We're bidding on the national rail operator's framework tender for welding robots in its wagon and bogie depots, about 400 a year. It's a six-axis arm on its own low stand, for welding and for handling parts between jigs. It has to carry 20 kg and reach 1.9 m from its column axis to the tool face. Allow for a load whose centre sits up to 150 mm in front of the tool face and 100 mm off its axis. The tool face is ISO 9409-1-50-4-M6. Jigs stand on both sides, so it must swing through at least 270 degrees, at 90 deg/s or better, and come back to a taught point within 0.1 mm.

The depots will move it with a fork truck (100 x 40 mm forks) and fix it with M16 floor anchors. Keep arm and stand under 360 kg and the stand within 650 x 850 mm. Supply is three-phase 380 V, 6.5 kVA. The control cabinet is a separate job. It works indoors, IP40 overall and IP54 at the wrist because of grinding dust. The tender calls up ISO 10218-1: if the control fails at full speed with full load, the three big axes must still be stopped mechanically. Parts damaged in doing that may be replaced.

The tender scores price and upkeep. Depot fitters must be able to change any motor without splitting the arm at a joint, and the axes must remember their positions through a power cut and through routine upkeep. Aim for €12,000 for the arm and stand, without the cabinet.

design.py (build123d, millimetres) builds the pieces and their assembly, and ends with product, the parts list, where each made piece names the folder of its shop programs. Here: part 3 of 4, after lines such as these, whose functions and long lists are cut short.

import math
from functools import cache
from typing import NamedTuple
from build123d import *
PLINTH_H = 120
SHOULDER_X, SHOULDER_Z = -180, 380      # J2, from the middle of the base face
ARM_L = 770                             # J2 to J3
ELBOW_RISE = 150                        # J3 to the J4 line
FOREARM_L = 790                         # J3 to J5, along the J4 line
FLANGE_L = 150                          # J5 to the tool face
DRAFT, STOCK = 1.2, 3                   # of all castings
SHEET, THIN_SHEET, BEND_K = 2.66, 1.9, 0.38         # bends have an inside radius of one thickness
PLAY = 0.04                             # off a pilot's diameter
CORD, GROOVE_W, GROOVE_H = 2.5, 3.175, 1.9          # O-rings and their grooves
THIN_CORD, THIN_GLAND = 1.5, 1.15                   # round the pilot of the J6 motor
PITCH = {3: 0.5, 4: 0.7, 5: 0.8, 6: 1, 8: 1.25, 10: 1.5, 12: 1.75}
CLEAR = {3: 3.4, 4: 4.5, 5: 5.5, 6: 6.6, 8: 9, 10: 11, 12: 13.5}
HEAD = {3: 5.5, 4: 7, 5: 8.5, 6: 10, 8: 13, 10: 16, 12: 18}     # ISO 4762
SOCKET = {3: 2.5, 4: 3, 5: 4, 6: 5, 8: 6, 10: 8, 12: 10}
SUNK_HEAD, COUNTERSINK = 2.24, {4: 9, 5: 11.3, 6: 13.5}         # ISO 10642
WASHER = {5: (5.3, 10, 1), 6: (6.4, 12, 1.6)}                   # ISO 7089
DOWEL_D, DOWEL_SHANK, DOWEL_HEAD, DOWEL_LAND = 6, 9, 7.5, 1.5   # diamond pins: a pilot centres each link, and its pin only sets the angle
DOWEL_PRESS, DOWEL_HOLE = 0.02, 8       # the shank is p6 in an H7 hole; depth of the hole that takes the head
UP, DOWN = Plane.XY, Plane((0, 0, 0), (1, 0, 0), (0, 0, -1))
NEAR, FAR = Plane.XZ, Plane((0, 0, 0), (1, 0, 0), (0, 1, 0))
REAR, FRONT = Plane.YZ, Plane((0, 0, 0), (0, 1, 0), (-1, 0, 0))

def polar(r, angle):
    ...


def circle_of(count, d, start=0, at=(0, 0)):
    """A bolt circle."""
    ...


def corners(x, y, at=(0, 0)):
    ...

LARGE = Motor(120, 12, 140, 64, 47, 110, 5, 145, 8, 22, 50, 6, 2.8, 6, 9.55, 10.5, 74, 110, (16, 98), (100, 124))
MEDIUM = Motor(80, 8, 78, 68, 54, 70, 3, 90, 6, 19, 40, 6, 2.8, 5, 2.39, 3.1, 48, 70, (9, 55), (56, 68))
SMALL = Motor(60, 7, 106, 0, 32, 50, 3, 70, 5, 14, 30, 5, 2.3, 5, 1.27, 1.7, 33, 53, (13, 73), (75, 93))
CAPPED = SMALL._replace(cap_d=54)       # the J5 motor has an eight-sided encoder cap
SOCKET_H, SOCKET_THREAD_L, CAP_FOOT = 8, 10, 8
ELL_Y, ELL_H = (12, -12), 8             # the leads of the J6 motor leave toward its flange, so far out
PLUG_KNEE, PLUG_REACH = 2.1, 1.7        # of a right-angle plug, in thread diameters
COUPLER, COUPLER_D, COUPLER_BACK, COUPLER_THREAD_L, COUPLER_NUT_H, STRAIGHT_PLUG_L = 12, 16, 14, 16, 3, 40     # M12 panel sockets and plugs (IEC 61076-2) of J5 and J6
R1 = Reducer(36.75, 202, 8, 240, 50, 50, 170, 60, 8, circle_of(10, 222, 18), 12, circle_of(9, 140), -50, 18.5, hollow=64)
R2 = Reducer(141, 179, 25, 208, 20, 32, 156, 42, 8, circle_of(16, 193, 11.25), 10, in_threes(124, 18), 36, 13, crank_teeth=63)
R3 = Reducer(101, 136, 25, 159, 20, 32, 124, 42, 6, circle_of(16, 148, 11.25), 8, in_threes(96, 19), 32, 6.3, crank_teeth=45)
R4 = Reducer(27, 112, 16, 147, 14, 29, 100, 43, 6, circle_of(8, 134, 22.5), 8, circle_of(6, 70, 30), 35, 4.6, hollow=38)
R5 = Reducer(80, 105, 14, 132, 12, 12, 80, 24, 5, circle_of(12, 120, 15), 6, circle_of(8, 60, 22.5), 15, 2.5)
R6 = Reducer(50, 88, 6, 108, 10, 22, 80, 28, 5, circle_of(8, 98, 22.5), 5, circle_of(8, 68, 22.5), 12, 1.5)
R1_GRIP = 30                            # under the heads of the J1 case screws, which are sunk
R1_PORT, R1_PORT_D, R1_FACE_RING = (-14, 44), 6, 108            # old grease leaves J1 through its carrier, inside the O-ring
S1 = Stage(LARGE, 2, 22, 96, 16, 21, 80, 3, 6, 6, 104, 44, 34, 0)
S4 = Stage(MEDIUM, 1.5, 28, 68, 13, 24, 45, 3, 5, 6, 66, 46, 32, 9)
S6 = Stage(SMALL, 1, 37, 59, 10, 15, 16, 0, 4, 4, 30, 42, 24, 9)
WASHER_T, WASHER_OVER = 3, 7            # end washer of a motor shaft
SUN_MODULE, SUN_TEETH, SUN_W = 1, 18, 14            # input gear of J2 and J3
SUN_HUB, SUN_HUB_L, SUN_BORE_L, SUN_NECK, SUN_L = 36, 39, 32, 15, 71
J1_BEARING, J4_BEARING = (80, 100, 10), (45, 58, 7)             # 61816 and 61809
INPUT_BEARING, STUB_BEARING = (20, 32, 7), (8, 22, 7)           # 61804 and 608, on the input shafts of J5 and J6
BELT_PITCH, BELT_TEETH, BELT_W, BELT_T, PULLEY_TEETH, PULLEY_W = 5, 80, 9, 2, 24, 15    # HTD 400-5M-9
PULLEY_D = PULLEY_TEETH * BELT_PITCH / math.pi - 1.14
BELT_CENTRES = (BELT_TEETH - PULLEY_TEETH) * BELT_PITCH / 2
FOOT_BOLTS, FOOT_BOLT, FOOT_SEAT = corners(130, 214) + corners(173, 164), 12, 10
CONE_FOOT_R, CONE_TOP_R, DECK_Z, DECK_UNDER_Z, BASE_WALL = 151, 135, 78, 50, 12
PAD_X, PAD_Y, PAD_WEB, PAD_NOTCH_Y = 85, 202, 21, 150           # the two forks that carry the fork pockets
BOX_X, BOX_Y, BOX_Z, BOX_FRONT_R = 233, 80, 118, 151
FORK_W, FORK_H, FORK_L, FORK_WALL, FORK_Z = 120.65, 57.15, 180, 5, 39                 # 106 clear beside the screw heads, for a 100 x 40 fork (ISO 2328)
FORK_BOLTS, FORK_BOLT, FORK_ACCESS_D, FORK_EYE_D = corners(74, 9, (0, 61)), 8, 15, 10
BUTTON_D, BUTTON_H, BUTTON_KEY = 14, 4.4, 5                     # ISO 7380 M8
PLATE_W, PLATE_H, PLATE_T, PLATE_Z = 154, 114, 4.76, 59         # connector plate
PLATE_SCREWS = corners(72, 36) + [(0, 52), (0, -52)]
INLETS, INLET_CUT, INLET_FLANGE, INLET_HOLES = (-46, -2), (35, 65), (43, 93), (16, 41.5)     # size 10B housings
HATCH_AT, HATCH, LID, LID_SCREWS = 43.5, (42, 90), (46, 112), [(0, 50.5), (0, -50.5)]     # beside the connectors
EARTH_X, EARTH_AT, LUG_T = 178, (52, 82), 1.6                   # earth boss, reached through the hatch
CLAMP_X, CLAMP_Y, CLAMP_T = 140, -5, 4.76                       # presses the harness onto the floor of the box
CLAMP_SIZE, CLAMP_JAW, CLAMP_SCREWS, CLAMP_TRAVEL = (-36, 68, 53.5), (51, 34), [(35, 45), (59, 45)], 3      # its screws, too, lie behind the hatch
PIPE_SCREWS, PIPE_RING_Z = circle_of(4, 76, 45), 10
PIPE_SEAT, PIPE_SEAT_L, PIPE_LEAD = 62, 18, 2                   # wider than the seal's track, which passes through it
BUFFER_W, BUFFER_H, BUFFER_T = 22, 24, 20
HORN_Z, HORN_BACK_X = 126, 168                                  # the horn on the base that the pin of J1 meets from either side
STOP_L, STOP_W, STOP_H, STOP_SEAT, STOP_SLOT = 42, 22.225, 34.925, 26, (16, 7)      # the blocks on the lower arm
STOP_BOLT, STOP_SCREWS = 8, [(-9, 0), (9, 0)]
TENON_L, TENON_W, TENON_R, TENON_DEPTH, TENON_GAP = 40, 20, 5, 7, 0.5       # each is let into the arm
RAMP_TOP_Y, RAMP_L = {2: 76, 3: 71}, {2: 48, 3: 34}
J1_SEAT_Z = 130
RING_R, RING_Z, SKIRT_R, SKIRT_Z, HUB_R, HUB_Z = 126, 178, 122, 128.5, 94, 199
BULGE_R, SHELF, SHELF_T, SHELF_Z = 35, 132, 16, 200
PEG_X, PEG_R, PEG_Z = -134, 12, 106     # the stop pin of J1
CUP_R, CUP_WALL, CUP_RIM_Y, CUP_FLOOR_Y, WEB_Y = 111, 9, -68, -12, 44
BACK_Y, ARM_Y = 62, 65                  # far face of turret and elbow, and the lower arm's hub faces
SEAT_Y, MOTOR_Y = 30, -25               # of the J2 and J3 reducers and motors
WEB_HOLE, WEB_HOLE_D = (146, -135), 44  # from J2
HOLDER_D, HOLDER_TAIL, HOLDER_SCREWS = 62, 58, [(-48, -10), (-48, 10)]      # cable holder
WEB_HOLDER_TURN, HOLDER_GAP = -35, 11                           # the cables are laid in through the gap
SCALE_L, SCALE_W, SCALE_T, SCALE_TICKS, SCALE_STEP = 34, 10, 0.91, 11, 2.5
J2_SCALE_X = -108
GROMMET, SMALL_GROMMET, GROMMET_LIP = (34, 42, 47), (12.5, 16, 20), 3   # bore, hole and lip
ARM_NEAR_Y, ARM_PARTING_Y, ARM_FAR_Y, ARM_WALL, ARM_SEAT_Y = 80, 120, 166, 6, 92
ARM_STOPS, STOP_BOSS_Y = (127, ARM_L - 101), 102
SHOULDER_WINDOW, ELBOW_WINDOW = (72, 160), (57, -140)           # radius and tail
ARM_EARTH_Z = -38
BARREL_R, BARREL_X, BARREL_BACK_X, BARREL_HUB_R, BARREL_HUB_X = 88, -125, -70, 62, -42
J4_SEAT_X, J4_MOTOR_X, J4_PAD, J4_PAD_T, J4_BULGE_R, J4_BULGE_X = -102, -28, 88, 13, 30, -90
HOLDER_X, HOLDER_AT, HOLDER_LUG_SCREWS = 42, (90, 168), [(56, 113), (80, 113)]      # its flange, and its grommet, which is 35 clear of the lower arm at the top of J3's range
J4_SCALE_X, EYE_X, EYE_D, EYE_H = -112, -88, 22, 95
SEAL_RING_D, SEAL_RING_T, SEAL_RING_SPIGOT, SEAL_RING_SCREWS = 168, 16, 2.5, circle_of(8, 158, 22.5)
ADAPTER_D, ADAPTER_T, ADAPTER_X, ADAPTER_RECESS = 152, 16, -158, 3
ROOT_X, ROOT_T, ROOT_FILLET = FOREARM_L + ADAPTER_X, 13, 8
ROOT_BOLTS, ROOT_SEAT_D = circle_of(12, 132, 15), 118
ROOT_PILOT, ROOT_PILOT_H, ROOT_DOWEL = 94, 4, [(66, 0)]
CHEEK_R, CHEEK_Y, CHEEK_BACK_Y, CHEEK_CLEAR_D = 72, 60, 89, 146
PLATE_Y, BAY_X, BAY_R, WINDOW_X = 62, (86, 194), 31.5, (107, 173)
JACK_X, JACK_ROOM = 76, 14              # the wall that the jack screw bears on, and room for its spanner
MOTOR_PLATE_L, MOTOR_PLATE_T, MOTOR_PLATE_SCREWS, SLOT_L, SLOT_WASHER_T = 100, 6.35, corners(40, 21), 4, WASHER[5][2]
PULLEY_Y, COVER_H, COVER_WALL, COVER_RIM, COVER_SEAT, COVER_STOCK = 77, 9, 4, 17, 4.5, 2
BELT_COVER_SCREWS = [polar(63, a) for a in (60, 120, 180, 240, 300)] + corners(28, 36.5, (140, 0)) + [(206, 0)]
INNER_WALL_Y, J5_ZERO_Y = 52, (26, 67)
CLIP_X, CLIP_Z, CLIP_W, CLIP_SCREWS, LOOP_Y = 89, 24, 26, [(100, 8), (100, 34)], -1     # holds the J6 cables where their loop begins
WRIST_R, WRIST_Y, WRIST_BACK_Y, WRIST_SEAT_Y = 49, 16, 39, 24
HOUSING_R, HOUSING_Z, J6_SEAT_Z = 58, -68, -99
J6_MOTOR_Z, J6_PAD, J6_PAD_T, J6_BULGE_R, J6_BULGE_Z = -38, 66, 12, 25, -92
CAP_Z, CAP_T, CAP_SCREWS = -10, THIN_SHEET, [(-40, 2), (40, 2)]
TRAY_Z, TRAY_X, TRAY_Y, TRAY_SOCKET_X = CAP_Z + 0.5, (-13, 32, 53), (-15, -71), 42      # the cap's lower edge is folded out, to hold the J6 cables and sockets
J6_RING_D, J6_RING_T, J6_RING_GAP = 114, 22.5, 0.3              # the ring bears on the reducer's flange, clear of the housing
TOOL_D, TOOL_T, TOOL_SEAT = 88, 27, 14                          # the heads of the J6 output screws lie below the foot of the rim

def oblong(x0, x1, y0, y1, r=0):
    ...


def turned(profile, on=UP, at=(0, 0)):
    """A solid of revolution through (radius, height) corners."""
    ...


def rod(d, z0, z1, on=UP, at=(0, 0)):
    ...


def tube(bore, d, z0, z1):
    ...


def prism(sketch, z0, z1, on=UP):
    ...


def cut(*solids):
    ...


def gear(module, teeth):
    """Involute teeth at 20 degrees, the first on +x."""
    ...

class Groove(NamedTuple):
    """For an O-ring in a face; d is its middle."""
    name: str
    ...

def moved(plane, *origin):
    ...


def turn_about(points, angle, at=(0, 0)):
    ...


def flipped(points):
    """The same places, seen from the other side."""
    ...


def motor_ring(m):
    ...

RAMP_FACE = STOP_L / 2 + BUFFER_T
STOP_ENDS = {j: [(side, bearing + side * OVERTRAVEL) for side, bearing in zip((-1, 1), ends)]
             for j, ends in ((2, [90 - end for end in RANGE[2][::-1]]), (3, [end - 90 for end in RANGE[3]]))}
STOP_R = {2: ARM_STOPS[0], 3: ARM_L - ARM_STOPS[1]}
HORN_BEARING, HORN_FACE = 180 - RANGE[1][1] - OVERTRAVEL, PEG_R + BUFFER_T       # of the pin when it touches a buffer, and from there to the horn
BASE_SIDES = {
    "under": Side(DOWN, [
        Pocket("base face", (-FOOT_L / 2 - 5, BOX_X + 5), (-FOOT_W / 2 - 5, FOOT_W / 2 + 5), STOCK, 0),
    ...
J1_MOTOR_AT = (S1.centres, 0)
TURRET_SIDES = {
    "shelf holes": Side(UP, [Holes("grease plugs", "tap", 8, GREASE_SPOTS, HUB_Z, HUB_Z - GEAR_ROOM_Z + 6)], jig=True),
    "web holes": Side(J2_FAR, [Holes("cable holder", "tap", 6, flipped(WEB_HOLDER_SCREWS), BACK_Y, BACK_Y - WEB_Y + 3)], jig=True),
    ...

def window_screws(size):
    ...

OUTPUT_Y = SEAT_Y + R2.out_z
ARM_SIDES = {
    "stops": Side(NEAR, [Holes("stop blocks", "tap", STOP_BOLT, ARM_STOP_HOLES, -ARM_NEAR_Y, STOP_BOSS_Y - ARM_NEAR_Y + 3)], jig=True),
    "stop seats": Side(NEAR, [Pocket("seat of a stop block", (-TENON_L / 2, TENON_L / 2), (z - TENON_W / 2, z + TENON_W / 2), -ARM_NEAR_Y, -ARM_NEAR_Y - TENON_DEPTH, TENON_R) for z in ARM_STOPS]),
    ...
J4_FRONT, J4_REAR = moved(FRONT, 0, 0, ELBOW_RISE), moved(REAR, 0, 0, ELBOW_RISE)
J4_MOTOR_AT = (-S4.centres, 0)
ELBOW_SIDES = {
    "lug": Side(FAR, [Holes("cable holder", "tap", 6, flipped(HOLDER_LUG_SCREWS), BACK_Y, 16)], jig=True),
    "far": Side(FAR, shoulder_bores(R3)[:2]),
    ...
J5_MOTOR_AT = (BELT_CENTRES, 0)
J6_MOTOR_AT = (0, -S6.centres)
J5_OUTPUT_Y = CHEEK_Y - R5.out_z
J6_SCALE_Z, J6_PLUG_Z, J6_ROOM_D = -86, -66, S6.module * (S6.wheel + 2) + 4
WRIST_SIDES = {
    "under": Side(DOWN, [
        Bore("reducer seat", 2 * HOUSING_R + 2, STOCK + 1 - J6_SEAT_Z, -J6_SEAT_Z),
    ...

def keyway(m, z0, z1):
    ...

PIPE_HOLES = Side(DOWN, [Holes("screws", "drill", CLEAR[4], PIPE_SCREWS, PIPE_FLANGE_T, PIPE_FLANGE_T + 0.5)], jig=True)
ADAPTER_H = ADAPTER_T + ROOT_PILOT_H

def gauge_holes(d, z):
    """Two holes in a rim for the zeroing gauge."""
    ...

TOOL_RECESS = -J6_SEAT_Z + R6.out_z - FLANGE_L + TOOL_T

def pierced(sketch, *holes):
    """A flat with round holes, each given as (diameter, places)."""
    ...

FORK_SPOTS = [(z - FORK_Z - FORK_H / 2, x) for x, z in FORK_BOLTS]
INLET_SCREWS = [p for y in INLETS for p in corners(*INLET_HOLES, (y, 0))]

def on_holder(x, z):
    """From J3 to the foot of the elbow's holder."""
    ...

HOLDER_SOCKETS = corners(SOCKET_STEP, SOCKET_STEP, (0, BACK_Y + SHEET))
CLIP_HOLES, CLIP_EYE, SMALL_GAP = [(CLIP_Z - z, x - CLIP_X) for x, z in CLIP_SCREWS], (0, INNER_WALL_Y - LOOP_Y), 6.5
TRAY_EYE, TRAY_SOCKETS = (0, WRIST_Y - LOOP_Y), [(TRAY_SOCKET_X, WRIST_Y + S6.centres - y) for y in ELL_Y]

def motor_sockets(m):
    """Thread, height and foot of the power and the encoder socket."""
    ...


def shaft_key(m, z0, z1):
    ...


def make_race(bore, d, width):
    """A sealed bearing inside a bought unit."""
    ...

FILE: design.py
@cache
def make_plug(thread):
    """Right-angle plug with a coupling nut; the cable leaves along +x."""
    knee, r, nut = PLUG_KNEE * thread, thread / 2, max(0.8 * thread, SOCKET_THREAD_L + 2)
    with BuildPart() as p:
        add(turned([(0, 0), (r + 3.5, 0, 1), (r + 3.5, nut, 1), (r, nut), (r, knee + r, 3), (0, knee + r)]))
        add(turned([(0, 0), (r - 1, 0), (r - 1, thread), (r + 0.5, thread), (r + 0.5, 1.3 * thread), (r - 3, PLUG_REACH * thread), (0, PLUG_REACH * thread)], REAR, (0, knee - 2)))
        cut(rod(thread, 0, SOCKET_THREAD_L))
    return p.part


@cache
def make_panel_socket():
    """It seats on z = 0 and its thread passes through the panel toward +z."""
    with BuildPart() as p:
        add(turned([(0, -COUPLER_BACK), (COUPLER_D / 2 - 3, -COUPLER_BACK), (COUPLER_D / 2, 4 - COUPLER_BACK), (COUPLER_D / 2, 0), (COUPLER / 2, 0), (COUPLER / 2, COUPLER_THREAD_L), (0, COUPLER_THREAD_L)]))
    return p.part


@cache
def make_straight_plug():
    r, end = COUPLER_D / 2, STRAIGHT_PLUG_L
    with BuildPart() as p:
        add(turned([(0, 0), (r, 0, 0.5), (r, 12), (r - 1, 12), (r - 1, end - 10), (r - 4, end), (0, end)]))
        cut(rod(COUPLER, 0, SOCKET_THREAD_L))
    return p.part


def cycloid_rows(r):
    """Bore of the case, width of its bearings and discs, and the heights of those four."""
    w = round(0.18 * (r.pilot_l + r.nose))
    return r.pilot - 16, w, [2 - r.pilot_l + k * (w + 0.5) for k in range(4)]


def crank_r(r):
    return SUN_MODULE * (SUN_TEETH + r.crank_teeth) / 2


def posts(r):
    bore = cycloid_rows(r)[0]
    return round(0.13 * bore), circle_of(6 if r.hollow else 3, round(0.66 * bore), 60)


def ring_groove(d, z):
    return tube(d - 4, d + 1, z - GROOVE_W / 2, z + GROOVE_W / 2)


def pilot_ring_z(r):
    return -min(r.pilot_l / 2 + 0.5, 8)


OUT_RING_Z, CRANK_Z, CRANK_D = -3.4, 20, 12


def case_outside(r):
    pilot, flange = (r.pilot - PLAY) / 2, r.flange / 2
    nose = [(pilot, r.flange_t), (pilot, r.nose)] if r.nose > r.flange_t else []
    return [(pilot - 0.5, -r.pilot_l), (pilot, 0.5 - r.pilot_l), (pilot, 0), (flange, 0), (flange, r.flange_t - 0.5), (flange - 0.5, r.flange_t), *nose]


def output_holes(r):
    return [rod(r.out_bolt, r.out_z - output_thread(r), r.out_z, at=at) for at in r.out_bolts] + [rod(DOWEL_D, r.out_z - DOWEL_HOLE, r.out_z, at=at) for at in r.dowel if r.dowel_r]


def output_thread(r):
    return 2 * r.out_bolt + 3 if r.out_bolt > 6 else 14


@cache
def make_cycloid_case(r):
    bore = cycloid_rows(r)[0]
    with BuildPart() as p:
        add(turned([(bore / 2, -r.pilot_l), *case_outside(r), (bore / 2, r.nose)]))
        cut(ring_groove(r.pilot, pilot_ring_z(r)), *(rod(CLEAR[r.bolt], 0, r.flange_t, at=at) for at in r.bolts))
        if r is R1:
            cut(*(rod(HEAD[r.bolt] + 1.5, R1_GRIP, r.flange_t, at=at) for at in r.bolts))
    return p.part


def face_ring(r):
    """Bore of the O-ring in a hollow reducer's output face, inside its screws."""
    return R1_FACE_RING if r is R1 else r.hollow + 13


def hub_of(r):
    return {R1: S1, R4: S4, R6: S6}[r]

@cache
def make_carrier(r):
    (bore, w, z), (post, spots), out = cycloid_rows(r), posts(r), (r.out - PLAY) / 2
    with BuildPart() as p:
        add(rod(bore - 14, z[0], z[0] + w))
        add([rod(post, z[0], z[3], at=at) for at in spots])
        add(turned([(0, z[3]), (bore / 2 - 7, z[3]), (bore / 2 - 7, z[3] + w + 0.5), (bore / 2 - 0.3, z[3] + w + 0.5), (bore / 2 - 0.3, r.nose + 0.5),
                    (out, r.nose + 0.5), (out, r.out_z - 0.5), (out - 0.5, r.out_z), (0, r.out_z)]))
        cut(*output_holes(r))
        if r.hollow:
            cut(rod(r.hollow, z[0], r.out_z), rod(hub_of(r).hub + 0.2, z[0], z[3]))
            cut(*Groove("O-ring", face_ring(r) + CORD, r.out_z, r.out_z - GROOVE_H).solids(0))
            if r is R1:
                cut(rod(R1_PORT_D, z[3], r.out_z, at=flipped([R1_PORT])[0]))
        else:
            cut(ring_groove(r.out, r.out_z + OUT_RING_Z))
            cranks = circle_of(3, 2 * crank_r(r))
            cut(rod(SUN_HUB + 2, z[0], 4), rod(SUN_TEETH * SUN_MODULE + 5, z[0], r.out_z), *(rod(CRANK_D + 0.1, z[0], r.out_z, at=at) for at in cranks))
            cut(*(rod(SUN_MODULE * (r.crank_teeth + 4), CRANK_Z - 0.5, r.out_z, at=at) for at in cranks))
    return p.part


@cache
def make_cycloid_disc(r):
    (bore, w, _), (post, spots) = cycloid_rows(r), posts(r)
    holes = [(hub_of(r).hub + 0.2, [(0, 0)])] if r.hollow else [(SUN_HUB + 2, [(0, 0)]), (CRANK_D + 6.5, circle_of(3, 2 * crank_r(r)))]
    with BuildPart() as p:
        extrude(pierced(Face(Wire.make_circle(bore / 2 - 0.3)), (post, spots), *holes), w)
    return p.part


@cache
def make_crank(r):
    _, w, z = cycloid_rows(r)
    with BuildPart() as p:
        add(rod(CRANK_D, z[0], CRANK_Z))
        add([rod(CRANK_D + 4, z[k], z[k] + w, at=(side, 0)) for k, side in ((1, 1.1), (2, -1.1))])
        extrude(UP.offset(CRANK_Z) * gear(SUN_MODULE, r.crank_teeth), SUN_W - 2)
    return p.part


def wheel_flange(s, r):
    """Where the wheel is screwed to a reducer's input."""
    with BuildPart() as p:
        add(rod(s.pcd + 2 * s.bolt + 2, -s.seat, -r.pilot_l - 1))
        cut(*(rod(s.bolt, -s.seat, 0, at=at) for at in s.bolts))
    return p.part


@cache
def make_input_hub(r):
    s, z = hub_of(r), cycloid_rows(r)[2]
    end = -s.seat - s.width - s.boss - (J1_BEARING if r is R1 else J4_BEARING)[2]
    with BuildPart() as p:
        add(turned([(r.hollow / 2, end), (s.hub / 2 - 0.5, end), ((s.hub - 0.01) / 2, end + 0.5), ((s.hub - 0.01) / 2, z[3] - 0.2), (r.hollow / 2, z[3] - 0.2)]))
        add(wheel_flange(s, r))
        cut(rod(r.hollow, end, 0))
    return p.part


def wave_rows(r):
    """Bore of the case, of its toothed ring, and the height of the crossed-roller bearing."""
    return r.pilot - 7, 64, r.out_z - 25


WAVE_SHAFT, ROLLER_W, INPUT_HUB_R = INPUT_BEARING[0], 10, 19


@cache
def make_wave_case(r):
    bore, ring, z = wave_rows(r)
    with BuildPart() as p:
        seat, top = INPUT_BEARING[1] / 2, INPUT_BEARING[2] - r.pilot_l
        add(turned([(seat, -r.pilot_l), *case_outside(r), (bore / 2, r.nose), (bore / 2, z), (bore / 2 - 3, z), (bore / 2 - 3, z - 1), (ring / 2, z - 1),
                    (ring / 2, 2 - r.pilot_l), (INPUT_HUB_R, 2 - r.pilot_l), (INPUT_HUB_R, top), (seat, top)]))
        cut(ring_groove(r.pilot, pilot_ring_z(r)), *(rod(CLEAR[r.bolt], 0, r.flange_t, at=at) for at in r.bolts))
    return p.part


@cache
def make_flexspline(r):
    """The flexible cup with the output flange."""
    (bore, ring, z), out, low = wave_rows(r), (r.out - PLAY) / 2, 2.5 - r.pilot_l
    with BuildPart() as p:
        add(turned([(0, z + 3), (ring / 2 - 1, z + 3), (ring / 2 - 1, low), (ring / 2 - 0.2, low), (ring / 2 - 0.2, z), (bore / 2 - 7, z), (bore / 2 - 7, z + ROLLER_W + 0.3),
                    (out, z + ROLLER_W + 0.3), (out, r.out_z - 0.5), (out - 0.5, r.out_z), (0, r.out_z)]))
        cut(*output_holes(r), rod(STUB_BEARING[1], z, z + 3 + STUB_BEARING[2]), rod(STUB_BEARING[1] - 6, z, z + 4 + STUB_BEARING[2]))
    return p.part


@cache
def make_wave_generator(r):
    """Its shaft runs in a ball bearing in the case and another in the output, which take the pull of the belt or the gear."""
    _, ring, z = wave_rows(r)
    with BuildPart() as p:
        add([rod(ring - 2.2, 2.5 - r.pilot_l, z - 0.5), rod(2 * INPUT_HUB_R + 8, z - 1, z + 2.5), rod(STUB_BEARING[0], z, z + 3 + STUB_BEARING[2])])
        cut(rod(2 * INPUT_HUB_R + 1, -r.pilot_l, INPUT_BEARING[2] + 0.5 - r.pilot_l))
        if r is R6:
            add([rod(WAVE_SHAFT, -r.pilot_l - 1, z - 1), wheel_flange(S6, r), rod(S6.hub - PLAY / 2, -S6.seat - S6.width + 1, 0)])
        else:
            shoulder, end = CHEEK_Y - PULLEY_Y, CHEEK_Y - PULLEY_Y - PULLEY_W
            add([rod(WAVE_SHAFT, shoulder, z - 1), rod(SMALL.shaft - PLAY / 2, end, shoulder), shaft_key(SMALL, end + 2, shoulder - 1)])
    return p.part


# ================================================================ other bought parts
@cache
def make_screw(size, length):
    """ISO 4762"""
    with BuildPart() as p:
        add(turned([(0, -length), (size / 2 - 0.4, -length), (size / 2, 0.4 - length), (size / 2, 0), (HEAD[size] / 2, 0), (HEAD[size] / 2, 0.9 * size), (0.45 * HEAD[size], size), (0, size)]))
        with BuildSketch(UP.offset(size)):
            RegularPolygon(SOCKET[size] / 2, 6, major_radius=False)
        extrude(amount=-0.55 * size, mode=Mode.SUBTRACT)
    return p.part


@cache
def make_button_screw(size, length):
    """ISO 7380"""
    with BuildPart() as p:
        add(turned([(0, -length), (size / 2 - 0.4, -length), (size / 2, 0.4 - length), (size / 2, 0), (BUTTON_D / 2, 0), (BUTTON_D / 2, 1), (0.35 * BUTTON_D, BUTTON_H - 0.9, 4), (0.24 * BUTTON_D, BUTTON_H), (0, BUTTON_H)]))
        with BuildSketch(UP.offset(BUTTON_H)):
            RegularPolygon(BUTTON_KEY / 2, 6, major_radius=False)
        extrude(amount=-0.65 * BUTTON_H, mode=Mode.SUBTRACT)
    return p.part


@cache
def make_sunk_screw(size, length):
    """ISO 10642"""
    head = SUNK_HEAD * size / 2
    with BuildPart() as p:
        add(turned([(0, -length), (size / 2 - 0.4, -length), (size / 2, 0.4 - length), (size / 2, size / 2 - head), (head, 0), (0, 0)]))
        with BuildSketch():
            RegularPolygon(SOCKET[size - 1] / 2, 6, major_radius=False)
        extrude(amount=-0.44 * size, mode=Mode.SUBTRACT)
    return p.part


@cache
def make_set_screw(size, length):
    """ISO 4026"""
    with BuildPart() as p:
        add(turned([(0, -length), (size / 2 - 0.5, -length), (size / 2, 0.5 - length), (size / 2, 0), (0, 0)]))
        with BuildSketch():
            RegularPolygon(size / 4, 6, major_radius=False)
        extrude(amount=-0.45 * size, mode=Mode.SUBTRACT)
    return p.part


JACK_L, JACK_HEAD, NUT_H, M4_FLATS = 20, 2.8, 3.2, 7


def make_jack_screw():
    with BuildPart() as p:
        with BuildSketch():
            RegularPolygon(M4_FLATS / 2, 6, major_radius=False)
        extrude(amount=JACK_HEAD)
        add(rod(4, -JACK_L, 0))
    return p.part


def make_jack_nut():
    with BuildPart() as p:
        with BuildSketch():
            RegularPolygon(M4_FLATS / 2, 6, major_radius=False)
            Circle(2, mode=Mode.SUBTRACT)
        extrude(amount=NUT_H)
    return p.part


@cache
def make_dowel():
    """Diamond pin. Its round shank is pressed in flush, to z = 0; its head bears on two lands, and is relieved along x, which points at the joint's axis."""
    r, head, slope = (DOWEL_D + DOWEL_PRESS) / 2, (DOWEL_D - PLAY) / 2, math.tan(math.radians(30))
    ridge = DOWEL_LAND / 2 + slope * math.sqrt(head ** 2 - (DOWEL_LAND / 2) ** 2)
    with BuildPart() as p:
        add(turned([(0, -DOWEL_SHANK), (r - 0.6, -DOWEL_SHANK), (r, 0.6 - DOWEL_SHANK), (r, 0), (head, 0), (head, DOWEL_HEAD - 0.6), (head - 0.6, DOWEL_HEAD), (0, DOWEL_HEAD)]))
        with BuildSketch():
            Circle(DOWEL_D)
            Polygon((ridge, 0), (0, ridge / slope), (-ridge, 0), (0, -ridge / slope), mode=Mode.SUBTRACT)
        extrude(amount=DOWEL_HEAD, mode=Mode.SUBTRACT)
    return p.part


@cache
def make_ring(bore, d, height):
    """A washer, a cable lug or a ring nut."""
    with BuildPart() as p:
        add(tube(bore, d, 0, height))
    return p.part


@cache
def make_o_ring(bore, cord):
    with BuildPart() as p:
        Torus((bore + cord) / 2, cord / 2)
    return p.part


def make_lip_seal(shaft, d, width):
    """The lip's open side is z = 0."""
    r0, r1 = shaft / 2, d / 2
    with BuildPart() as p:
        add(turned([(r1, 0), (r1, width), (r0 + 1, width), (r0 + 0.6, 3), (r0 - 0.2, 1.8), (r0 + 0.8, 1), (r0 + 2.2, 1), (r0 + 2.2, width - 2), (r1 - 1.5, width - 2), (r1 - 1.5, 0)]))
    return p.part


RACEWAY = 0.6


def make_inner_ring(bore, d, width):
    """With its balls and cage."""
    r0, t = bore / 2, (d - bore) / 7
    balls = d / 2 - t + RACEWAY - 0.02
    with BuildPart() as p:
        add(turned([(r0, 0), (r0 + t, 0), (r0 + t, width / 4), (balls, width / 4), (balls, width * 0.75), (r0 + t, width * 0.75), (r0 + t, width), (r0, width)]))
    return p.part


def make_outer_ring(bore, d, width):
    inside = d - 2 * (d - bore) / 7
    with BuildPart() as p:
        add(tube(inside, d, 0, width))
        cut(tube(bore, inside + 2 * RACEWAY, width / 4 - 0.02, width * 0.75 + 0.02))
    return p.part


@cache
def make_pulley(flanged):
    with BuildPart() as p:
        extrude(pierced(Face(Wire.make_circle(PULLEY_D / 2)), (3.05, circle_of(PULLEY_TEETH, PULLEY_D - 1.2))), PULLEY_W)
        if flanged:
            add([rod(PULLEY_D + 6, z, z + 1.5) for z in (0, PULLEY_W - 1.5)])
        cut(rod(SMALL.shaft, 0, PULLEY_W), keyway(SMALL, 0, PULLEY_W), rod(4, 0, PULLEY_D, REAR, (0, PULLEY_W / 2)))
    return p.part


def make_belt():
    with BuildPart() as p:
        with BuildSketch():
            SlotCenterToCenter(BELT_CENTRES, PULLEY_D + 2 * BELT_T)
            SlotCenterToCenter(BELT_CENTRES, PULLEY_D, mode=Mode.SUBTRACT)
        extrude(amount=BELT_W / 2, both=True)
    return p.part


@cache
def make_grommet(size, t):
    r, hole, lip = (d / 2 for d in size)
    with BuildPart() as p:
        add(turned([(r, -GROMMET_LIP, 1), (hole, -GROMMET_LIP), (lip, 0), (hole, 0), (hole, t), (lip, t), (lip, t + GROMMET_LIP, 1.5), (r, t + GROMMET_LIP, 1)]))
    return p.part


@cache
def make_buffer():
    with BuildPart() as p:
        extrude(oblong(-BUFFER_W / 2, BUFFER_W / 2, -BUFFER_H / 2, BUFFER_H / 2, 3), BUFFER_T)
    return p.part


INLET_T, INLET_H, INLET_DEPTH = 4, 28, 16


@cache
def make_inlet():
    """Bulkhead housing with its insert and latch."""
    (w, h), (cw, ch) = INLET_FLANGE, INLET_CUT
    with BuildPart() as p:
        extrude(pierced(oblong(-w / 2, w / 2, -h / 2, h / 2, 4), (CLEAR[4], corners(*INLET_HOLES))), INLET_T)
        extrude(oblong(2 - w / 2, w / 2 - 2, -ch / 2 - 3, ch / 2 + 3, 5), INLET_H)
        add(prism(oblong(1 - cw / 2, cw / 2 - 1, 1 - ch / 2, ch / 2 - 1, 2), -INLET_DEPTH, 0))
        cut(prism(oblong(1 - cw / 2, cw / 2 - 1, 1 - ch / 2, ch / 2 - 1, 2), 14, INLET_H))
        with BuildSketch(UP.offset(14)):
            with GridLocations(6, 7, 4, 8):
                RegularPolygon(1, 4)
        extrude(amount=9)
        add([prism(oblong(-6, 6, 8, INLET_H + 6, 2), y, y + 2, NEAR) for y in (ch / 2 + 2.5, -ch / 2 - 4.5)])
    return p.part


# ================================================================ where things stand
BASE = Pos(0, 0, PLINTH_H)
SHOULDER = BASE * Pos(SHOULDER_X, 0, SHOULDER_Z)
ELBOW = SHOULDER * Pos(0, 0, ARM_L)
WRIST = ELBOW * Pos(-FOREARM_L, 0, ELBOW_RISE)


def on(link, side, height, at=(0, 0), turn=0):
    """A place on one side of a link."""
    return link * side.location * Pos(*at, height) * Rot(0, 0, turn)


def over(place, spots, height=0):
    return [place * Pos(*at, height) for at in spots]


def lift(place, height):
    return place * Pos(0, 0, height)


def on_lug(frame, r, face, height):
    """A buffer's place on the face of a lug, which leans back by its draft."""
    side = math.copysign(1, face)
    return frame * Pos(r, face) * Rot(-side * math.copysign(DRAFT, height), 0, 0) * Pos(0, 0, height) * Rot(90 * side, 0, 0)


FLIP = Rot(180, 0, 0)
MOTOR = {1: LARGE, 2: LARGE, 3: LARGE, 4: MEDIUM, 5: CAPPED, 6: SMALL}
REDUCER = {1: R1, 2: R2, 3: R3, 4: R4, 5: R5, 6: R6}
STAGE = {1: S1, 4: S4, 6: S6}
LINK = ["base", "turret", "lower arm", "elbow", "forearm", "wrist", "flange"]
HOUSING = {1: "turret", 2: "turret", 3: "elbow", 4: "elbow", 5: "forearm", 6: "wrist"}      # carries the motor and the reducer's case
DRIVEN = {1: "base", 2: "lower arm", 3: "lower arm", 4: "forearm", 5: "wrist", 6: "flange"}  # is bolted to the reducer's output
MOTOR_AT = {1: on(BASE, UP, SHELF_Z, J1_MOTOR_AT, -90), 2: on(SHOULDER, NEAR, -MOTOR_Y, turn=-90), 3: on(ELBOW, NEAR, -MOTOR_Y),
            4: on(ELBOW, J4_REAR, J4_MOTOR_X, J4_MOTOR_AT, 180), 5: on(WRIST, NEAR, -PLATE_Y, J5_MOTOR_AT), 6: on(WRIST, UP, J6_MOTOR_Z, J6_MOTOR_AT)}
REDUCER_AT = {1: on(BASE, DOWN, -J1_SEAT_Z), 2: on(SHOULDER, FAR, SEAT_Y), 3: on(ELBOW, FAR, SEAT_Y),
              4: on(ELBOW, J4_FRONT, -J4_SEAT_X), 5: on(WRIST, NEAR, -CHEEK_Y), 6: on(WRIST, DOWN, -J6_SEAT_Z)}
# Rotors and wheels are turned so that tooth meets gap.
ROTOR_TURN = {1: 270 + 180 / S1.pinion, 2: 90, 3: 0, 4: 180 + 180 / S4.pinion, 5: 90, 6: 90 + 180 / S6.pinion}
ROTOR_AT = {j: MOTOR_AT[j] * Rot(0, 0, ROTOR_TURN[j]) for j in MOTOR}
INPUT_AT = {j: REDUCER_AT[j] * Rot(0, 0, 90 if j > 4 else 0) for j in (1, 4, 5, 6)}
WHEEL_AT = {j: lift(INPUT_AT[j], -s.seat) * FLIP for j, s in STAGE.items()}
PINION_AT = {j: lift(ROTOR_AT[j], -s.motor.shoulder - s.pinion_l) for j, s in STAGE.items()}
SUN_AT = {j: lift(ROTOR_AT[j], SUN_BORE_L - LARGE.shaft_l) * FLIP for j in (2, 3)}
WASHER_AT = {j: lift(PINION_AT[j], s.sunk) * FLIP for j, s in STAGE.items()}
CRANK_AT = {j: [REDUCER_AT[j] * Rot(0, 0, a) * Pos(crank_r(r), 0) * Rot(0, 0, 180 + 180 / r.crank_teeth) for a in (0, 120, 240)] for j, r in ((2, R2), (3, R3))}
PULLEY_AT = [lift(INPUT_AT[5], CHEEK_Y - PULLEY_Y - PULLEY_W), lift(ROTOR_AT[5], PLATE_Y - PULLEY_Y - PULLEY_W)]
PLUG_TURN, J6_PLUG_TURN = {1: (-90, -90), 2: (90, 90), 3: (90, 90), 4: (90, 90)}, (-90, -45)
SOCKET_ORDER = [(3, 2), (0, 1)]
PLUG_AT = {j: [on(MOTOR_AT[j], REAR, foot + SOCKET_H, (0, z), turn - 90) for (_, z, foot), turn in zip(motor_sockets(MOTOR[j]), turns)] for j, turns in PLUG_TURN.items()}

FORK_AT = [Location(Plane((0, s * (PAD_Y + FORK_W / 2), PLINTH_H + FORK_Z + FORK_H / 2), (0, s, 0), (s, 0, 0))) for s in (1, -1)]
PLATE_AT = on(BASE, moved(REAR, 0, 0, PLATE_Z), BOX_X)
LID_AT = PLATE_AT * Pos(HATCH_AT, 0, PLATE_T)
EARTH_PLACES = [on(BASE, REAR, EARTH_X, EARTH_AT), on(SHOULDER, FAR, ARM_SEAT_Y, (0, -ARM_EARTH_Z))]
CLAMP_AT = on(BASE, REAR, CLAMP_X, (CLAMP_Y, BASE_WALL))
PIPE_AT = on(BASE, UP, DECK_UNDER_Z)
STOP_AT = [on(SHOULDER, NEAR, -ARM_NEAR_Y - TENON_DEPTH, (0, z)) for z in ARM_STOPS]
BUFFER_AT = [*(on_lug(on(BASE, UP, DECK_Z, turn=side * HORN_BEARING), -PEG_X, -side * HORN_FACE, HORN_Z - DECK_Z - BUFFER_H / 2 - 1) for side in (1, -1)),
             *(on_lug(on(link, NEAR, 0, turn=bearing), STOP_R[j], side * RAMP_FACE, BUFFER_H / 2 - RAMP_TOP_Y[j]) for j, link in ((2, SHOULDER), (3, ELBOW)) for side, bearing in STOP_ENDS[j])]
COVER_AT = [on(link, NEAR, -ARM_FAR_Y - SHEET) for link in (SHOULDER, ELBOW)]
WEB_HOLDER_AT = on(SHOULDER, NEAR, -BACK_Y - SHEET, WEB_HOLE, WEB_HOLDER_TURN)
ELBOW_HOLDER_AT = on(ELBOW, NEAR, -BACK_Y - SHEET, (HOLDER_X, ELBOW_RISE), -90)
GROMMET_AT = [WEB_HOLDER_AT, ELBOW_HOLDER_AT * Pos(*on_holder(*HOLDER_AT)), *COVER_AT]
SEAL_RING_AT = on(ELBOW, J4_FRONT, -BARREL_X)
ADAPTER_AT = on(ELBOW, J4_FRONT, -ADAPTER_X - ADAPTER_T)
MOTOR_PLATE_AT = lift(MOTOR_AT[5], -MOTOR_PLATE_T)
JACK_AT = on(WRIST, FRONT, -JACK_X - JACK_HEAD, (PLATE_Y + MOTOR_PLATE_T / 2, 0), 90)
BELT_COVER_AT = on(WRIST, FAR, CHEEK_BACK_Y)
CLIP_AT = on(WRIST, NEAR, -INNER_WALL_Y, (CLIP_X, CLIP_Z), -90)
CAP_AT = on(WRIST, NEAR, -WRIST_Y, (0, TRAY_Z))
SMALL_GROMMET_AT = [on(CLIP_AT, NEAR, -THIN_SHEET, CLIP_EYE), on(CAP_AT, NEAR, -CAP_T, TRAY_EYE)]
# Power (0) and encoder (1) sockets: J5's and J6's on the elbow, and the J6 motor's own on the wrist.
SOCKET_AT = [[*(on(ELBOW_HOLDER_AT, NEAR, -SHEET, HOLDER_SOCKETS[n]) for n in spots), on(CAP_AT, NEAR, -CAP_T, tray)] for spots, tray in zip(SOCKET_ORDER, TRAY_SOCKETS)]
SOCKET_NUT_AT = [lift(at, t) for sockets in SOCKET_AT for at, t in zip(sockets, (SHEET, SHEET, CAP_T))]
FOREARM_PLUG_AT = [[lift(at, COUPLER_THREAD_L - SOCKET_THREAD_L) for at in sockets[:2]] for sockets in SOCKET_AT]
PLUG_AT[6] = [lift(sockets[2], COUPLER_THREAD_L - SOCKET_THREAD_L) * Rot(0, 0, turn) for sockets, turn in zip(SOCKET_AT, J6_PLUG_TURN)]
TOOL_AT = on(WRIST, DOWN, FLANGE_L - TOOL_T)
SCALE_AT = [on(SHOULDER, FRONT, -J2_SCALE_X, (BACK_Y - SCALE_W / 2 - 1, 0), 90), on(ELBOW, NEAR, BARREL_R + 0.5, (J4_SCALE_X, ELBOW_RISE), -90), on(WRIST, FRONT, HOUSING_R + 0.5, (0, -J6_SCALE_Z))]


def mouths(link, side, name, sunk=0):
    """The places at which a side's holes of that name open."""
    holes = next(f for f in side.features if f.name == name)
    return over(link * side.plane.location, holes.spots, holes.top - sunk)


def case_screws(j, grip):
    return over(REDUCER_AT[j], REDUCER[j].bolts, grip)


def output_screws(j, grip):
    return over(REDUCER_AT[j], REDUCER[j].out_bolts, REDUCER[j].out_z + grip)


def sunk_by(size):
    return (COUNTERSINK[size] - SUNK_HEAD * size) / 2


def underneath(place, spots):
    return [at * FLIP for at in over(place, spots)]


# name: size, length, the body that it goes into, places
SCREWS = {
    "Foot bolt": (FOOT_BOLT, 25, "base", over(BASE, FOOT_BOLTS, FOOT_SEAT)),
    "Connector plate screw": (4, 12, "base", over(PLATE_AT, PLATE_SCREWS, PLATE_T)),
    "Connector screw": (4, 8, "base", over(PLATE_AT, INLET_SCREWS, PLATE_T + INLET_T)),
    "Hatch lid screw": (4, 6, "base", over(LID_AT, LID_SCREWS, SHEET)),
    "Base earth screw": (6, 12, "base", [lift(EARTH_PLACES[0], LUG_T)]),
    "Arm earth screw": (6, 12, "lower arm", [lift(EARTH_PLACES[1], LUG_T)]),
    "Cable clamp screw": (5, 16, "base", over(CLAMP_AT, CLAMP_SCREWS, CLAMP_T + SLOT_WASHER_T)),
    "Cable pipe screw": (4, 12, "base", mouths(PIPE_AT, PIPE_HOLES, "screws")),
    "Arm stop screw": (STOP_BOLT, 40, "lower arm", [at for place in STOP_AT for at in over(place, STOP_SCREWS, STOP_SEAT)]),
    "J1 case screw": (R1.bolt, 45, "turret", case_screws(1, R1_GRIP)),
    "J2 case screw": (R2.bolt, 35, "turret", case_screws(2, R2.flange_t)),
    "J3 case screw": (R3.bolt, 35, "elbow", case_screws(3, R3.flange_t)),
    "J4 case screw": (R4.bolt, 25, "elbow", case_screws(4, R4.flange_t)),
    "J5 case screw": (R5.bolt, 25, "forearm", case_screws(5, R5.flange_t)),
    "J6 ring screw": (R6.bolt, 35, "wrist", case_screws(6, J6_RING_T + WASHER[R6.bolt][2])),
    "J1 output screw": (R1.out_bolt, 40, "base", output_screws(1, J1_SEAT_Z - R1.out_z - DECK_UNDER_Z)),
    "J2 output screw": (R2.out_bolt, 40, "lower arm", output_screws(2, ARM_SEAT_Y - OUTPUT_Y)),
    "J3 output screw": (R3.out_bolt, 35, "lower arm", output_screws(3, ARM_SEAT_Y - OUTPUT_Y)),
    "J4 output screw": (R4.out_bolt, 30, "forearm", output_screws(4, ADAPTER_H - ADAPTER_RECESS)),
    "J5 output screw": (R5.out_bolt, 25, "wrist", output_screws(5, J5_OUTPUT_Y - WRIST_SEAT_Y + WASHER[R5.out_bolt][2])),
    "J6 output screw": (R6.out_bolt, 20, "flange", output_screws(6, TOOL_T - TOOL_RECESS - TOOL_SEAT)),
    **{f"J{j} motor screw": (m.bolt, length, HOUSING[j], over(MOTOR_AT[j], m.bolts, m.flange_t)) for (j, m), length in zip(MOTOR.items(), (25, 25, 25, 18, 12, 16))},
    **{f"J{j} shaft screw": (s.motor.end_screw, length, f"J{j} rotor", [lift(WASHER_AT[j], WASHER_T)]) for (j, s), length in zip(STAGE.items(), (20, 20, 25))},
    **{f"J{j} shaft screw": (LARGE.end_screw, 55, f"J{j} rotor", [lift(SUN_AT[j], SUN_L)]) for j in SUN_AT},
    "Shoulder cover screw": (4, 8, "lower arm", underneath(COVER_AT[0], window_screws(SHOULDER_WINDOW))),
    "Elbow cover screw": (4, 8, "lower arm", underneath(COVER_AT[1], window_screws(ELBOW_WINDOW))),
    "Turret holder screw": (6, 16, "turret", underneath(WEB_HOLDER_AT, HOLDER_SCREWS)),
    "Elbow holder screw": (6, 16, "elbow", underneath(ELBOW_HOLDER_AT, [on_holder(*at) for at in HOLDER_LUG_SCREWS])),
    "Seal ring screw": (4, 20, "elbow", over(SEAL_RING_AT, SEAL_RING_SCREWS, SEAL_RING_T - 4.5)),
    "Motor plate screw": (5, 16, "forearm", underneath(lift(MOTOR_PLATE_AT, -SLOT_WASHER_T), MOTOR_PLATE_SCREWS)),
    "Belt cover screw": (4, 12, "forearm", over(BELT_COVER_AT, BELT_COVER_SCREWS, COVER_SEAT)),
    "Root screw": (6, 25, "forearm", over(ADAPTER_AT, ROOT_BOLTS, ADAPTER_T + ROOT_T + WASHER[6][2])),
    "Cable clip screw": (4, 8, "forearm", over(CLIP_AT, CLIP_HOLES, THIN_SHEET)),
    "Wrist cap screw": (4, 8, "wrist", over(CAP_AT, turn_about(CAP_SCREWS, 0, (0, -TRAY_Z)), CAP_T))}
BUTTON_SCREWS = {"Fork pocket screw": (FORK_BOLT, 20, "base", [at for place in FORK_AT for at in over(place * REAR.location, FORK_SPOTS, FORK_WALL - FORK_W / 2)])}
SUNK_SCREWS = {f"J{j} wheel screw": (s.bolt, length, f"J{j} input", over(WHEEL_AT[j], s.bolts, s.width - sunk_by(s.bolt))) for (j, s), length in zip(STAGE.items(), (25, 20, 16))}
GAUGE = "holes of the zeroing gauge"

SET_SCREWS = {
    "J1 grease plug": (8, 10, "turret", mouths(BASE, TURRET_SIDES["shelf holes"], "grease plugs", 1.5)),
    "Arm grease plug": (8, 10, "lower arm", over(on(SHOULDER, FAR, ARM_SEAT_Y), [(R2.dowel_r, 0), (R3.dowel_r, -ARM_L)])),
    "J1 outlet plug": (12, 12, "base", mouths(BASE, BASE_SIDES["outlet"], "grease plug", 0.3)),
    "J2 outlet plug": (8, 10, "turret", mouths(BASE, TURRET_SIDES["outlet"], "grease plug", 0.3)),
    "J3 outlet plug": (8, 10, "elbow", mouths(ELBOW, ELBOW_SIDES["outlet"], "grease plug", 0.3)),
    "J6 outlet plug": (5, 6, "wrist", mouths(WRIST, WRIST_SIDES["outlet"], "grease plug", 0.3)),
    "J4 grease plug": (8, 10, "elbow", mouths(ELBOW, ELBOW_SIDES["eye"], "grease plug")),
    "J4 outlet plug": (6, 8, "elbow", mouths(ELBOW, ELBOW_SIDES["J4 outlet"], "grease plug")),
    "J4 drain plug": (6, 5, "elbow", mouths(ELBOW, ELBOW_SIDES["bulge"], "grease plug", 0.2)),
    "J6 grease plug": (4, 4, "wrist", mouths(WRIST, WRIST_SIDES["cap"], "grease plug", 0.2)),
    "Arm gauge plug": (5, 5, "lower arm", [at for z in (0, ARM_L) for at in mouths(SHOULDER, ARM_SIDES[f"gauge {z}"], GAUGE, 0.3)]),
    "Ring gauge plug": (5, 5, "elbow", mouths(SEAL_RING_AT, gauge_holes(SEAL_RING_D, SEAL_RING_T / 2), GAUGE, 0.3)),
    "Adapter gauge plug": (5, 5, "forearm", mouths(ADAPTER_AT, gauge_holes(ADAPTER_D, ADAPTER_T / 2), GAUGE, 0.3)),
    "Driven pulley screw": (4, 6, "J5 input", [on(PULLEY_AT[0], REAR, SMALL.shaft / 2 + SMALL.keyway - 0.3 + 6, (0, PULLEY_W / 2))]),
    "Motor pulley screw": (4, 6, "J5 rotor", [on(PULLEY_AT[1], REAR, SMALL.shaft / 2 + SMALL.keyway - 0.3 + 6, (0, PULLEY_W / 2))])}
FASTENERS = {**SCREWS, **BUTTON_SCREWS, **SUNK_SCREWS, **SET_SCREWS}
WASHERS = {f"{name} washer": f"{name} screw" for name in ("Cable clamp", "Motor plate", "Root", "J5 output", "J6 ring")}      # on slots, and on aluminium
# Flange sealant closes what no O-ring does: the screw holes in the J2 and J3 output faces, the seal ring's joint,
# and, for the wrist's IP54, the joints of motor plate and belt cover
# name: bore, cord, the body that carries it, place
O_RINGS = {
    **{f"J{j} case O-ring": (r.pilot - 4, CORD, HOUSING[j], lift(REDUCER_AT[j], pilot_ring_z(r))) for j, r in REDUCER.items()},
    **{f"J{j} output O-ring": (REDUCER[j].out - 4, CORD, DRIVEN[j], lift(REDUCER_AT[j], REDUCER[j].out_z + OUT_RING_Z)) for j in (2, 3)},
    **{f"J{j} output O-ring": (face_ring(REDUCER[j]), CORD, DRIVEN[j], lift(REDUCER_AT[j], REDUCER[j].out_z - GROOVE_H / 2)) for j in (1, 4)},
    **{f"J{j} motor O-ring": (motor_ring(MOTOR[j]), CORD, HOUSING[j], lift(MOTOR_AT[j], -MOTOR[j].pilot_h - GROOVE_H / 2)) for j in (1, 2, 3, 4)},
    "J6 motor O-ring": (SMALL.pilot, THIN_CORD, "wrist", lift(MOTOR_AT[6], -THIN_GLAND / 2)),
    "Cable pipe O-ring": (PIPE_SEAT - 4, CORD, "base", lift(PIPE_AT, PIPE_RING_Z))}
# Each pin is pressed into its link on the bench and slides into the piece that carries the link, so that no press force passes a bearing.
DOWEL_AT = [REDUCER_AT[j] * Pos(*r.dowel[0], r.out_z) * FLIP for j, r in REDUCER.items()] + [ADAPTER_AT * Pos(*ROOT_DOWEL[0], ADAPTER_T) * FLIP]


def screws(name):
    size, length, _, places = FASTENERS[name]
    make = make_screw if name in SCREWS else make_set_screw if name in SET_SCREWS else make_button_screw if name in BUTTON_SCREWS else make_sunk_screw
    return [at * make(size, length) for at in places]


def washers(name):
    size, _, _, places = FASTENERS[WASHERS[name]]
    return [lift(at, -WASHER[size][2]) * make_ring(*WASHER[size]) for at in places]


def halves(place, cover):
    return [place * cover, lift(place, SHEET) * Rot(0, 180, 0) * cover]


def o_ring(name):
    bore, cord, _, place = O_RINGS[name]
    return place * make_o_ring(bore, cord)


def main_bearings(j):
    bore, w, z = cycloid_rows(REDUCER[j])
    return [lift(REDUCER_AT[j], z[k]) * make_race(bore - 14, bore, w) for k in (0, 3)]


def cycloid_discs(j):
    return [lift(REDUCER_AT[j], z) * make_cycloid_disc(REDUCER[j]) for z in cycloid_rows(REDUCER[j])[2][1:3]]


def roller_bearing(j):
    bore, _, z = wave_rows(REDUCER[j])
    return lift(REDUCER_AT[j], z) * make_race(bore - 14, bore, ROLLER_W)


def input_bearing(j):
    return lift(REDUCER_AT[j], -REDUCER[j].pilot_l) * make_race(*INPUT_BEARING)


def stub_bearing(j):
    return lift(REDUCER_AT[j], wave_rows(REDUCER[j])[2] + 3) * make_race(*STUB_BEARING)


def end_washer(j):
    return WASHER_AT[j] * make_ring(CLEAR[MOTOR[j].end_screw], MOTOR[j].shaft + WASHER_OVER, WASHER_T)


# ================================================================ harness
# Under the clamp and in each grommet the cables are taped to a tight fit and tied; tape and ties are left off
POWER_D, SIGNAL_D, EARTH_D = {1: 10, 2: 10, 3: 10, 4: 8, 5: 6, 6: 6}, 6, 4
BUNDLE_R, BUNDLE_BEND = 10.5, 44


def run(points, radius, across=(0, 0)):
    """Stations (body, point, direction) at the ends of straight legs that are joined by bends. across: the cable's place in a bundle."""
    bodies, p = [body for body, _ in points], [Vector(at) + Vector(0, 0, PLINTH_H) for _, at in points]
    legs = [(b - a).normalized() for a, b in zip(p, p[1:])]
    off = Vector(0, 1, 0) * across[0] + legs[0].cross(Vector(0, 1, 0)) * across[1]
    stations = [(bodies[0], p[0] + off, legs[0])]
    for body, corner, a, b in zip(bodies[1:], p[1:], legs, legs[1:]):
        angle = a.get_angle(b)
        tangent = radius * math.tan(math.radians(angle / 2))
        stations.append((body, corner - a * tangent + off, a))
        off = off.rotate(Axis((0, 0, 0), a.cross(b)), angle) if angle > 0.1 else off
        stations.append((body, corner + b * tangent + off, b))
    return stations + [(bodies[-1], p[-1] + off, legs[-1])]


def above_base(v):
    return tuple(v - Vector(0, 0, PLINTH_H))


def terminal(j, k):
    """Where the power (0) or encoder (1) cable meets its motor or its motor's plug, and the way out from there."""
    thread, z, foot = motor_sockets(MOTOR[j])[k]
    thread = COUPLER if j == 6 else thread
    plane = Plane(PLUG_AT[j][k] * Pos(PLUG_REACH * thread, 0, PLUG_KNEE * thread - 2) if thread else MOTOR_AT[j] * Pos(foot + 2, 0, z))
    return plane.origin, plane.x_dir


def socket_back(k, n):
    plane = Plane(lift(SOCKET_AT[k][n], -COUPLER_BACK))
    return plane.origin, -plane.z_dir


ELBOW_Z = SHOULDER_Z + ARM_L
ROLL_Z, WRIST_X = ELBOW_Z + ELBOW_RISE, SHOULDER_X - FOREARM_L
TRUNK_X, TRUNK_Z, WEB_X, WEB_Z = SHOULDER_X + HOLDER_AT[0], ELBOW_Z + HOLDER_AT[1], SHOULDER_X + WEB_HOLE[0], SHOULDER_Z + WEB_HOLE[1]
ARM_MID_Y = (ARM_NEAR_Y + ARM_FAR_Y) / 2
CLAMP_END = CLAMP_X + CLAMP_T
# The eight cables of J3 to J6 rise through the pipe, loop under the shoulder, enter and leave the lower arm on its axes, and loop to the back of the elbow.
TRUNK = [("base", (CLAMP_END, 4, 30)), ("base", (-5, 4, 18)), ("turret", (-5, 4, WEB_Z - 14)), ("turret", (WEB_X, WEB_Y, WEB_Z)), ("turret", (WEB_X, 195, WEB_Z)),
         ("turret", (-175, 195, WEB_Z)), ("turret", (-250, 240, 308)), ("turret", (SHOULDER_X, 266, SHOULDER_Z)), ("lower arm", (SHOULDER_X, ARM_MID_Y, SHOULDER_Z)),
         ("lower arm", (SHOULDER_X, ARM_MID_Y, ELBOW_Z)), ("elbow", (SHOULDER_X, 265, ELBOW_Z)), ("elbow", (TRUNK_X, 265, TRUNK_Z)), ("elbow", (TRUNK_X, 56, TRUNK_Z))]
TRUNK_ORDER, TRUNK_TWIST = [(4, 1), (4, 0), (3, 1), (3, 0), (6, 1), (6, 0), (5, 1), (5, 0)], 270
IN_PIPE = {(1, 1): (17, -7), (1, 0): (10, -16), (2, 0): (-1, -19), (2, 1): (-12, -16)}         # the turret's four, beside the trunk
# The corners between the bundle and each plug: from the base face for J1 and J2, from J3 for J3 and J4.
BRANCH = {(1, 0): [(10, -16, 222), (10, -84, 234)], (1, 1): [(17, -7, 211), (26, -62, 218)], (2, 0): [(-1, -19, 236)], (2, 1): [(-12, -16, 260)],
          (3, 0): [(128, -40, 128)], (3, 1): [(122, -50, 108)], (4, 0): [(112, -36, 92)], (4, 1): [(96, -30, 100)]}
IN_SLEEVE, IN_LOOP, LOOP_BEND, LOOP_RISE = 4.5, (3.1, -3.1), 3 * SIGNAL_D, 55


def harness_cable(j, k):
    d = (POWER_D[j], SIGNAL_D)[k]
    if j < 3:
        x, y = IN_PIPE[j, k]
        shared = run([("base", (CLAMP_END, y - 6, 30 - x / 2)), ("base", (x, y, 19 + x / 2)), ("turret", (x, y, HUB_Z - 10))], 3.4 * d)
    else:
        shared = run(TRUNK, BUNDLE_BEND, polar(BUNDLE_R, TRUNK_TWIST + 45 * TRUNK_ORDER.index((j, k))))
    body, last, heading = shared[-1]
    end, out = terminal(j, k) if j < 5 else socket_back(k, j - 5)
    way_on = BRANCH[j, k] if j < 3 else [above_base(last + heading * (3 if j < 5 else 1.6) * d), *((SHOULDER_X + x, y, ELBOW_Z + z) for x, y, z in BRANCH.get((j, k), []))]
    tail = run([(body, at) for at in (above_base(last), *way_on, above_base(end + out * (4.2 if j < 5 else 3.6) * d), above_base(end))], 3.3 * d)
    start = ("base", PLATE_AT.position + Vector(PLATE_T - INLET_DEPTH, INLETS[k] + (-3, 9)[j % 2], 11 * ((j - 1) // 2) - 26), Vector(-1, 0, 0))
    return cable(d, [start, *shared, *tail[1:]])


def at_wrist(body, *points):
    return [(body, (WRIST_X + x, y, ROLL_Z + z)) for x, y, z in points]


def through_sleeve(j, k):
    """From a plug on the elbow into the forearm; over this length the lead twists with J4."""
    x, y, z = above_base(lift(FOREARM_PLUG_AT[k][j - 5], STRAIGHT_PLUG_L).position)
    side, up = math.copysign(IN_SLEEVE, y), math.copysign(IN_SLEEVE, z - ROLL_Z)
    return [("elbow", (x, y, z)), ("elbow", (x - 6, y, z)), ("elbow", (x - 30, side, ROLL_Z + up)), *at_wrist("forearm", (300, side, up))]


def j5_lead(k):
    end, out = terminal(5, k)
    return cable(SIGNAL_D, run([*through_sleeve(5, k), *at_wrist("forearm", (222, -24, -IN_SLEEVE)) * k, ("forearm", above_base(end + out * 18)), ("forearm", above_base(end))], LOOP_BEND))


def flex_lead(k):
    """Its loop runs from the clip to the wrist's grommet, which is on the J5 axis: it bends to either side without growing, and the J6 housing passes outside it."""
    y, (end, out) = LOOP_Y + IN_LOOP[k], terminal(6, k)
    reach, rise = polar(12, LOOP_RISE)
    to_loop = at_wrist("forearm", (185, y, 36), (122, y, 36), (CLIP_X + 12, y, CLIP_Z), (CLIP_X - 10, y, CLIP_Z), (CLIP_X - 10 - reach, y, CLIP_Z + rise))
    knee = above_base(end + out * 8 * k)
    low = knee[2] - ROLL_Z - 11 * k
    to_plug = [*at_wrist("wrist", (0, y, 0), (0, y, low), (knee[0] - WRIST_X, y + 1 - k, low)), *[("wrist", knee)] * k, ("wrist", above_base(end))]
    return cable(SIGNAL_D, run(through_sleeve(6, k) + to_loop, LOOP_BEND) + run(to_plug, LOOP_BEND))


def j6_lead(k):
    """The J6 motor's own short lead."""
    _, z, foot = motor_sockets(SMALL)[k]
    end, out = socket_back(k, 2)
    return cable(SIGNAL_D, [("wrist", (MOTOR_AT[6] * Pos(foot + ELL_H, ELL_Y[k], z - 7)).position, -out), ("wrist", end, -out)])


def cable(d, stations, finish="black rubber"):
    return {"d": d, "finish": finish, "through": [[body, [round(v, 2) for v in at], [round(v, 4) for v in heading]] for body, at, heading in stations]}


def earth_leads():
    """From the earth contact of the power connector to the base, and in the middle of the bundle to the lower arm."""
    contact = lambda z: ("base", Vector(BOX_X + PLATE_T - INLET_DEPTH, INLETS[0], PLINTH_H + z), Vector(-1, 0, 0))
    base, arm = (lift(place, LUG_T + 6).position for place in EARTH_PLACES)
    shared = run(TRUNK[:9], BUNDLE_BEND)[:-1]
    _, last, _ = shared[-1]
    tail = run([("turret", above_base(last)), *(("lower arm", (SHOULDER_X, ARM_FAR_Y - 30, SHOULDER_Z + z)) for z in (0, ARM_EARTH_Z)), ("lower arm", above_base(arm))], 14)
    across = run([("base", at) for at in (above_base(contact(EARTH_AT[1])[1]), (BOX_X - 28, INLETS[0], EARTH_AT[1]), (BOX_X - 28, 0, 68), (BOX_X - 28, *EARTH_AT), above_base(base))], 12)
    return [cable(EARTH_D, stations, "green plastic") for stations in (across, [contact(EARTH_AT[1] - 15), *shared, *tail[1:]])]


# ================================================================ the product
def every(name, count=0):
    """The names of a piece's copies."""
    count = count or len(FASTENERS[WASHERS.get(name, name)][3])
    return [f"{name}-{k}" for k in range(1, count + 1)]


def ones(*names):
    return [f"{name}-1" for name in names]


def way(place, sign=1):
    return [round(sign * v, 6) for v in Plane(place).z_dir]


def spot(place):
    return [round(v, 3) for v in place.position]


def made(name, material, finish, folder=None, **more):
    return {name: {"folder": folder or name.lower().replace(" ", "_"), "material": material, "finish": finish, **more}}


def thread(male, d, pitch, start, end):
    return {"male": male, "d": d, "pitch": pitch, "from": list(start), "to": list(end)}


def tapped(size, spots, z0, z1):
    return [thread(False, size, PITCH[size], (*at, z0), (*at, z1)) for at in spots]


def unit(bought, kg, parts):
    """The parts of one bought unit, each with its share of the mass, its look and its threads."""
    return {name: {"bought": bought, "grams": round(1000 * kg * share), "finish": finish, "material": "steel", **({"threads": threads} if threads else {})}
            for name, (share, finish, threads) in parts.items()}


YELLOW, GREY, DARK, MOTOR_BLACK = "#f5b000 paint", "#55524e paint", "#3c3b3a paint", "#232326 paint"
# The foundry stress-relieves the iron and treats the A356 to T6 before they are machined; their routes leave that out
IRON, LIGHT_ALLOY, STEEL, GEAR_STEEL = "ductile iron", "aluminium A356", "mild steel S235", "case-hardening steel 16MnCr5"
MOTOR_NAME = {LARGE: "3 kW 400 V 9.55 N m 3000 rpm (4500 at most), 120", MEDIUM: "750 W 400 V 2.39 N m 3000 rpm, 80", **dict.fromkeys((SMALL, CAPPED), "400 W 400 V 1.27 N m 3000 rpm (6000 at most), 60")}
RATED = {1: 980, 2: 1000, 3: 412, 4: 98, 5: 76, 6: 39}          # N m: the lesser of the reducer's rating and what the motor gives
PEAK = {1: 2450, 2: 2500, 3: 1029, 4: 245, 5: 178, 6: 98}
SPEED = {1: 110, 2: 146, 3: 134, 4: 273, 5: 240, 6: 375}
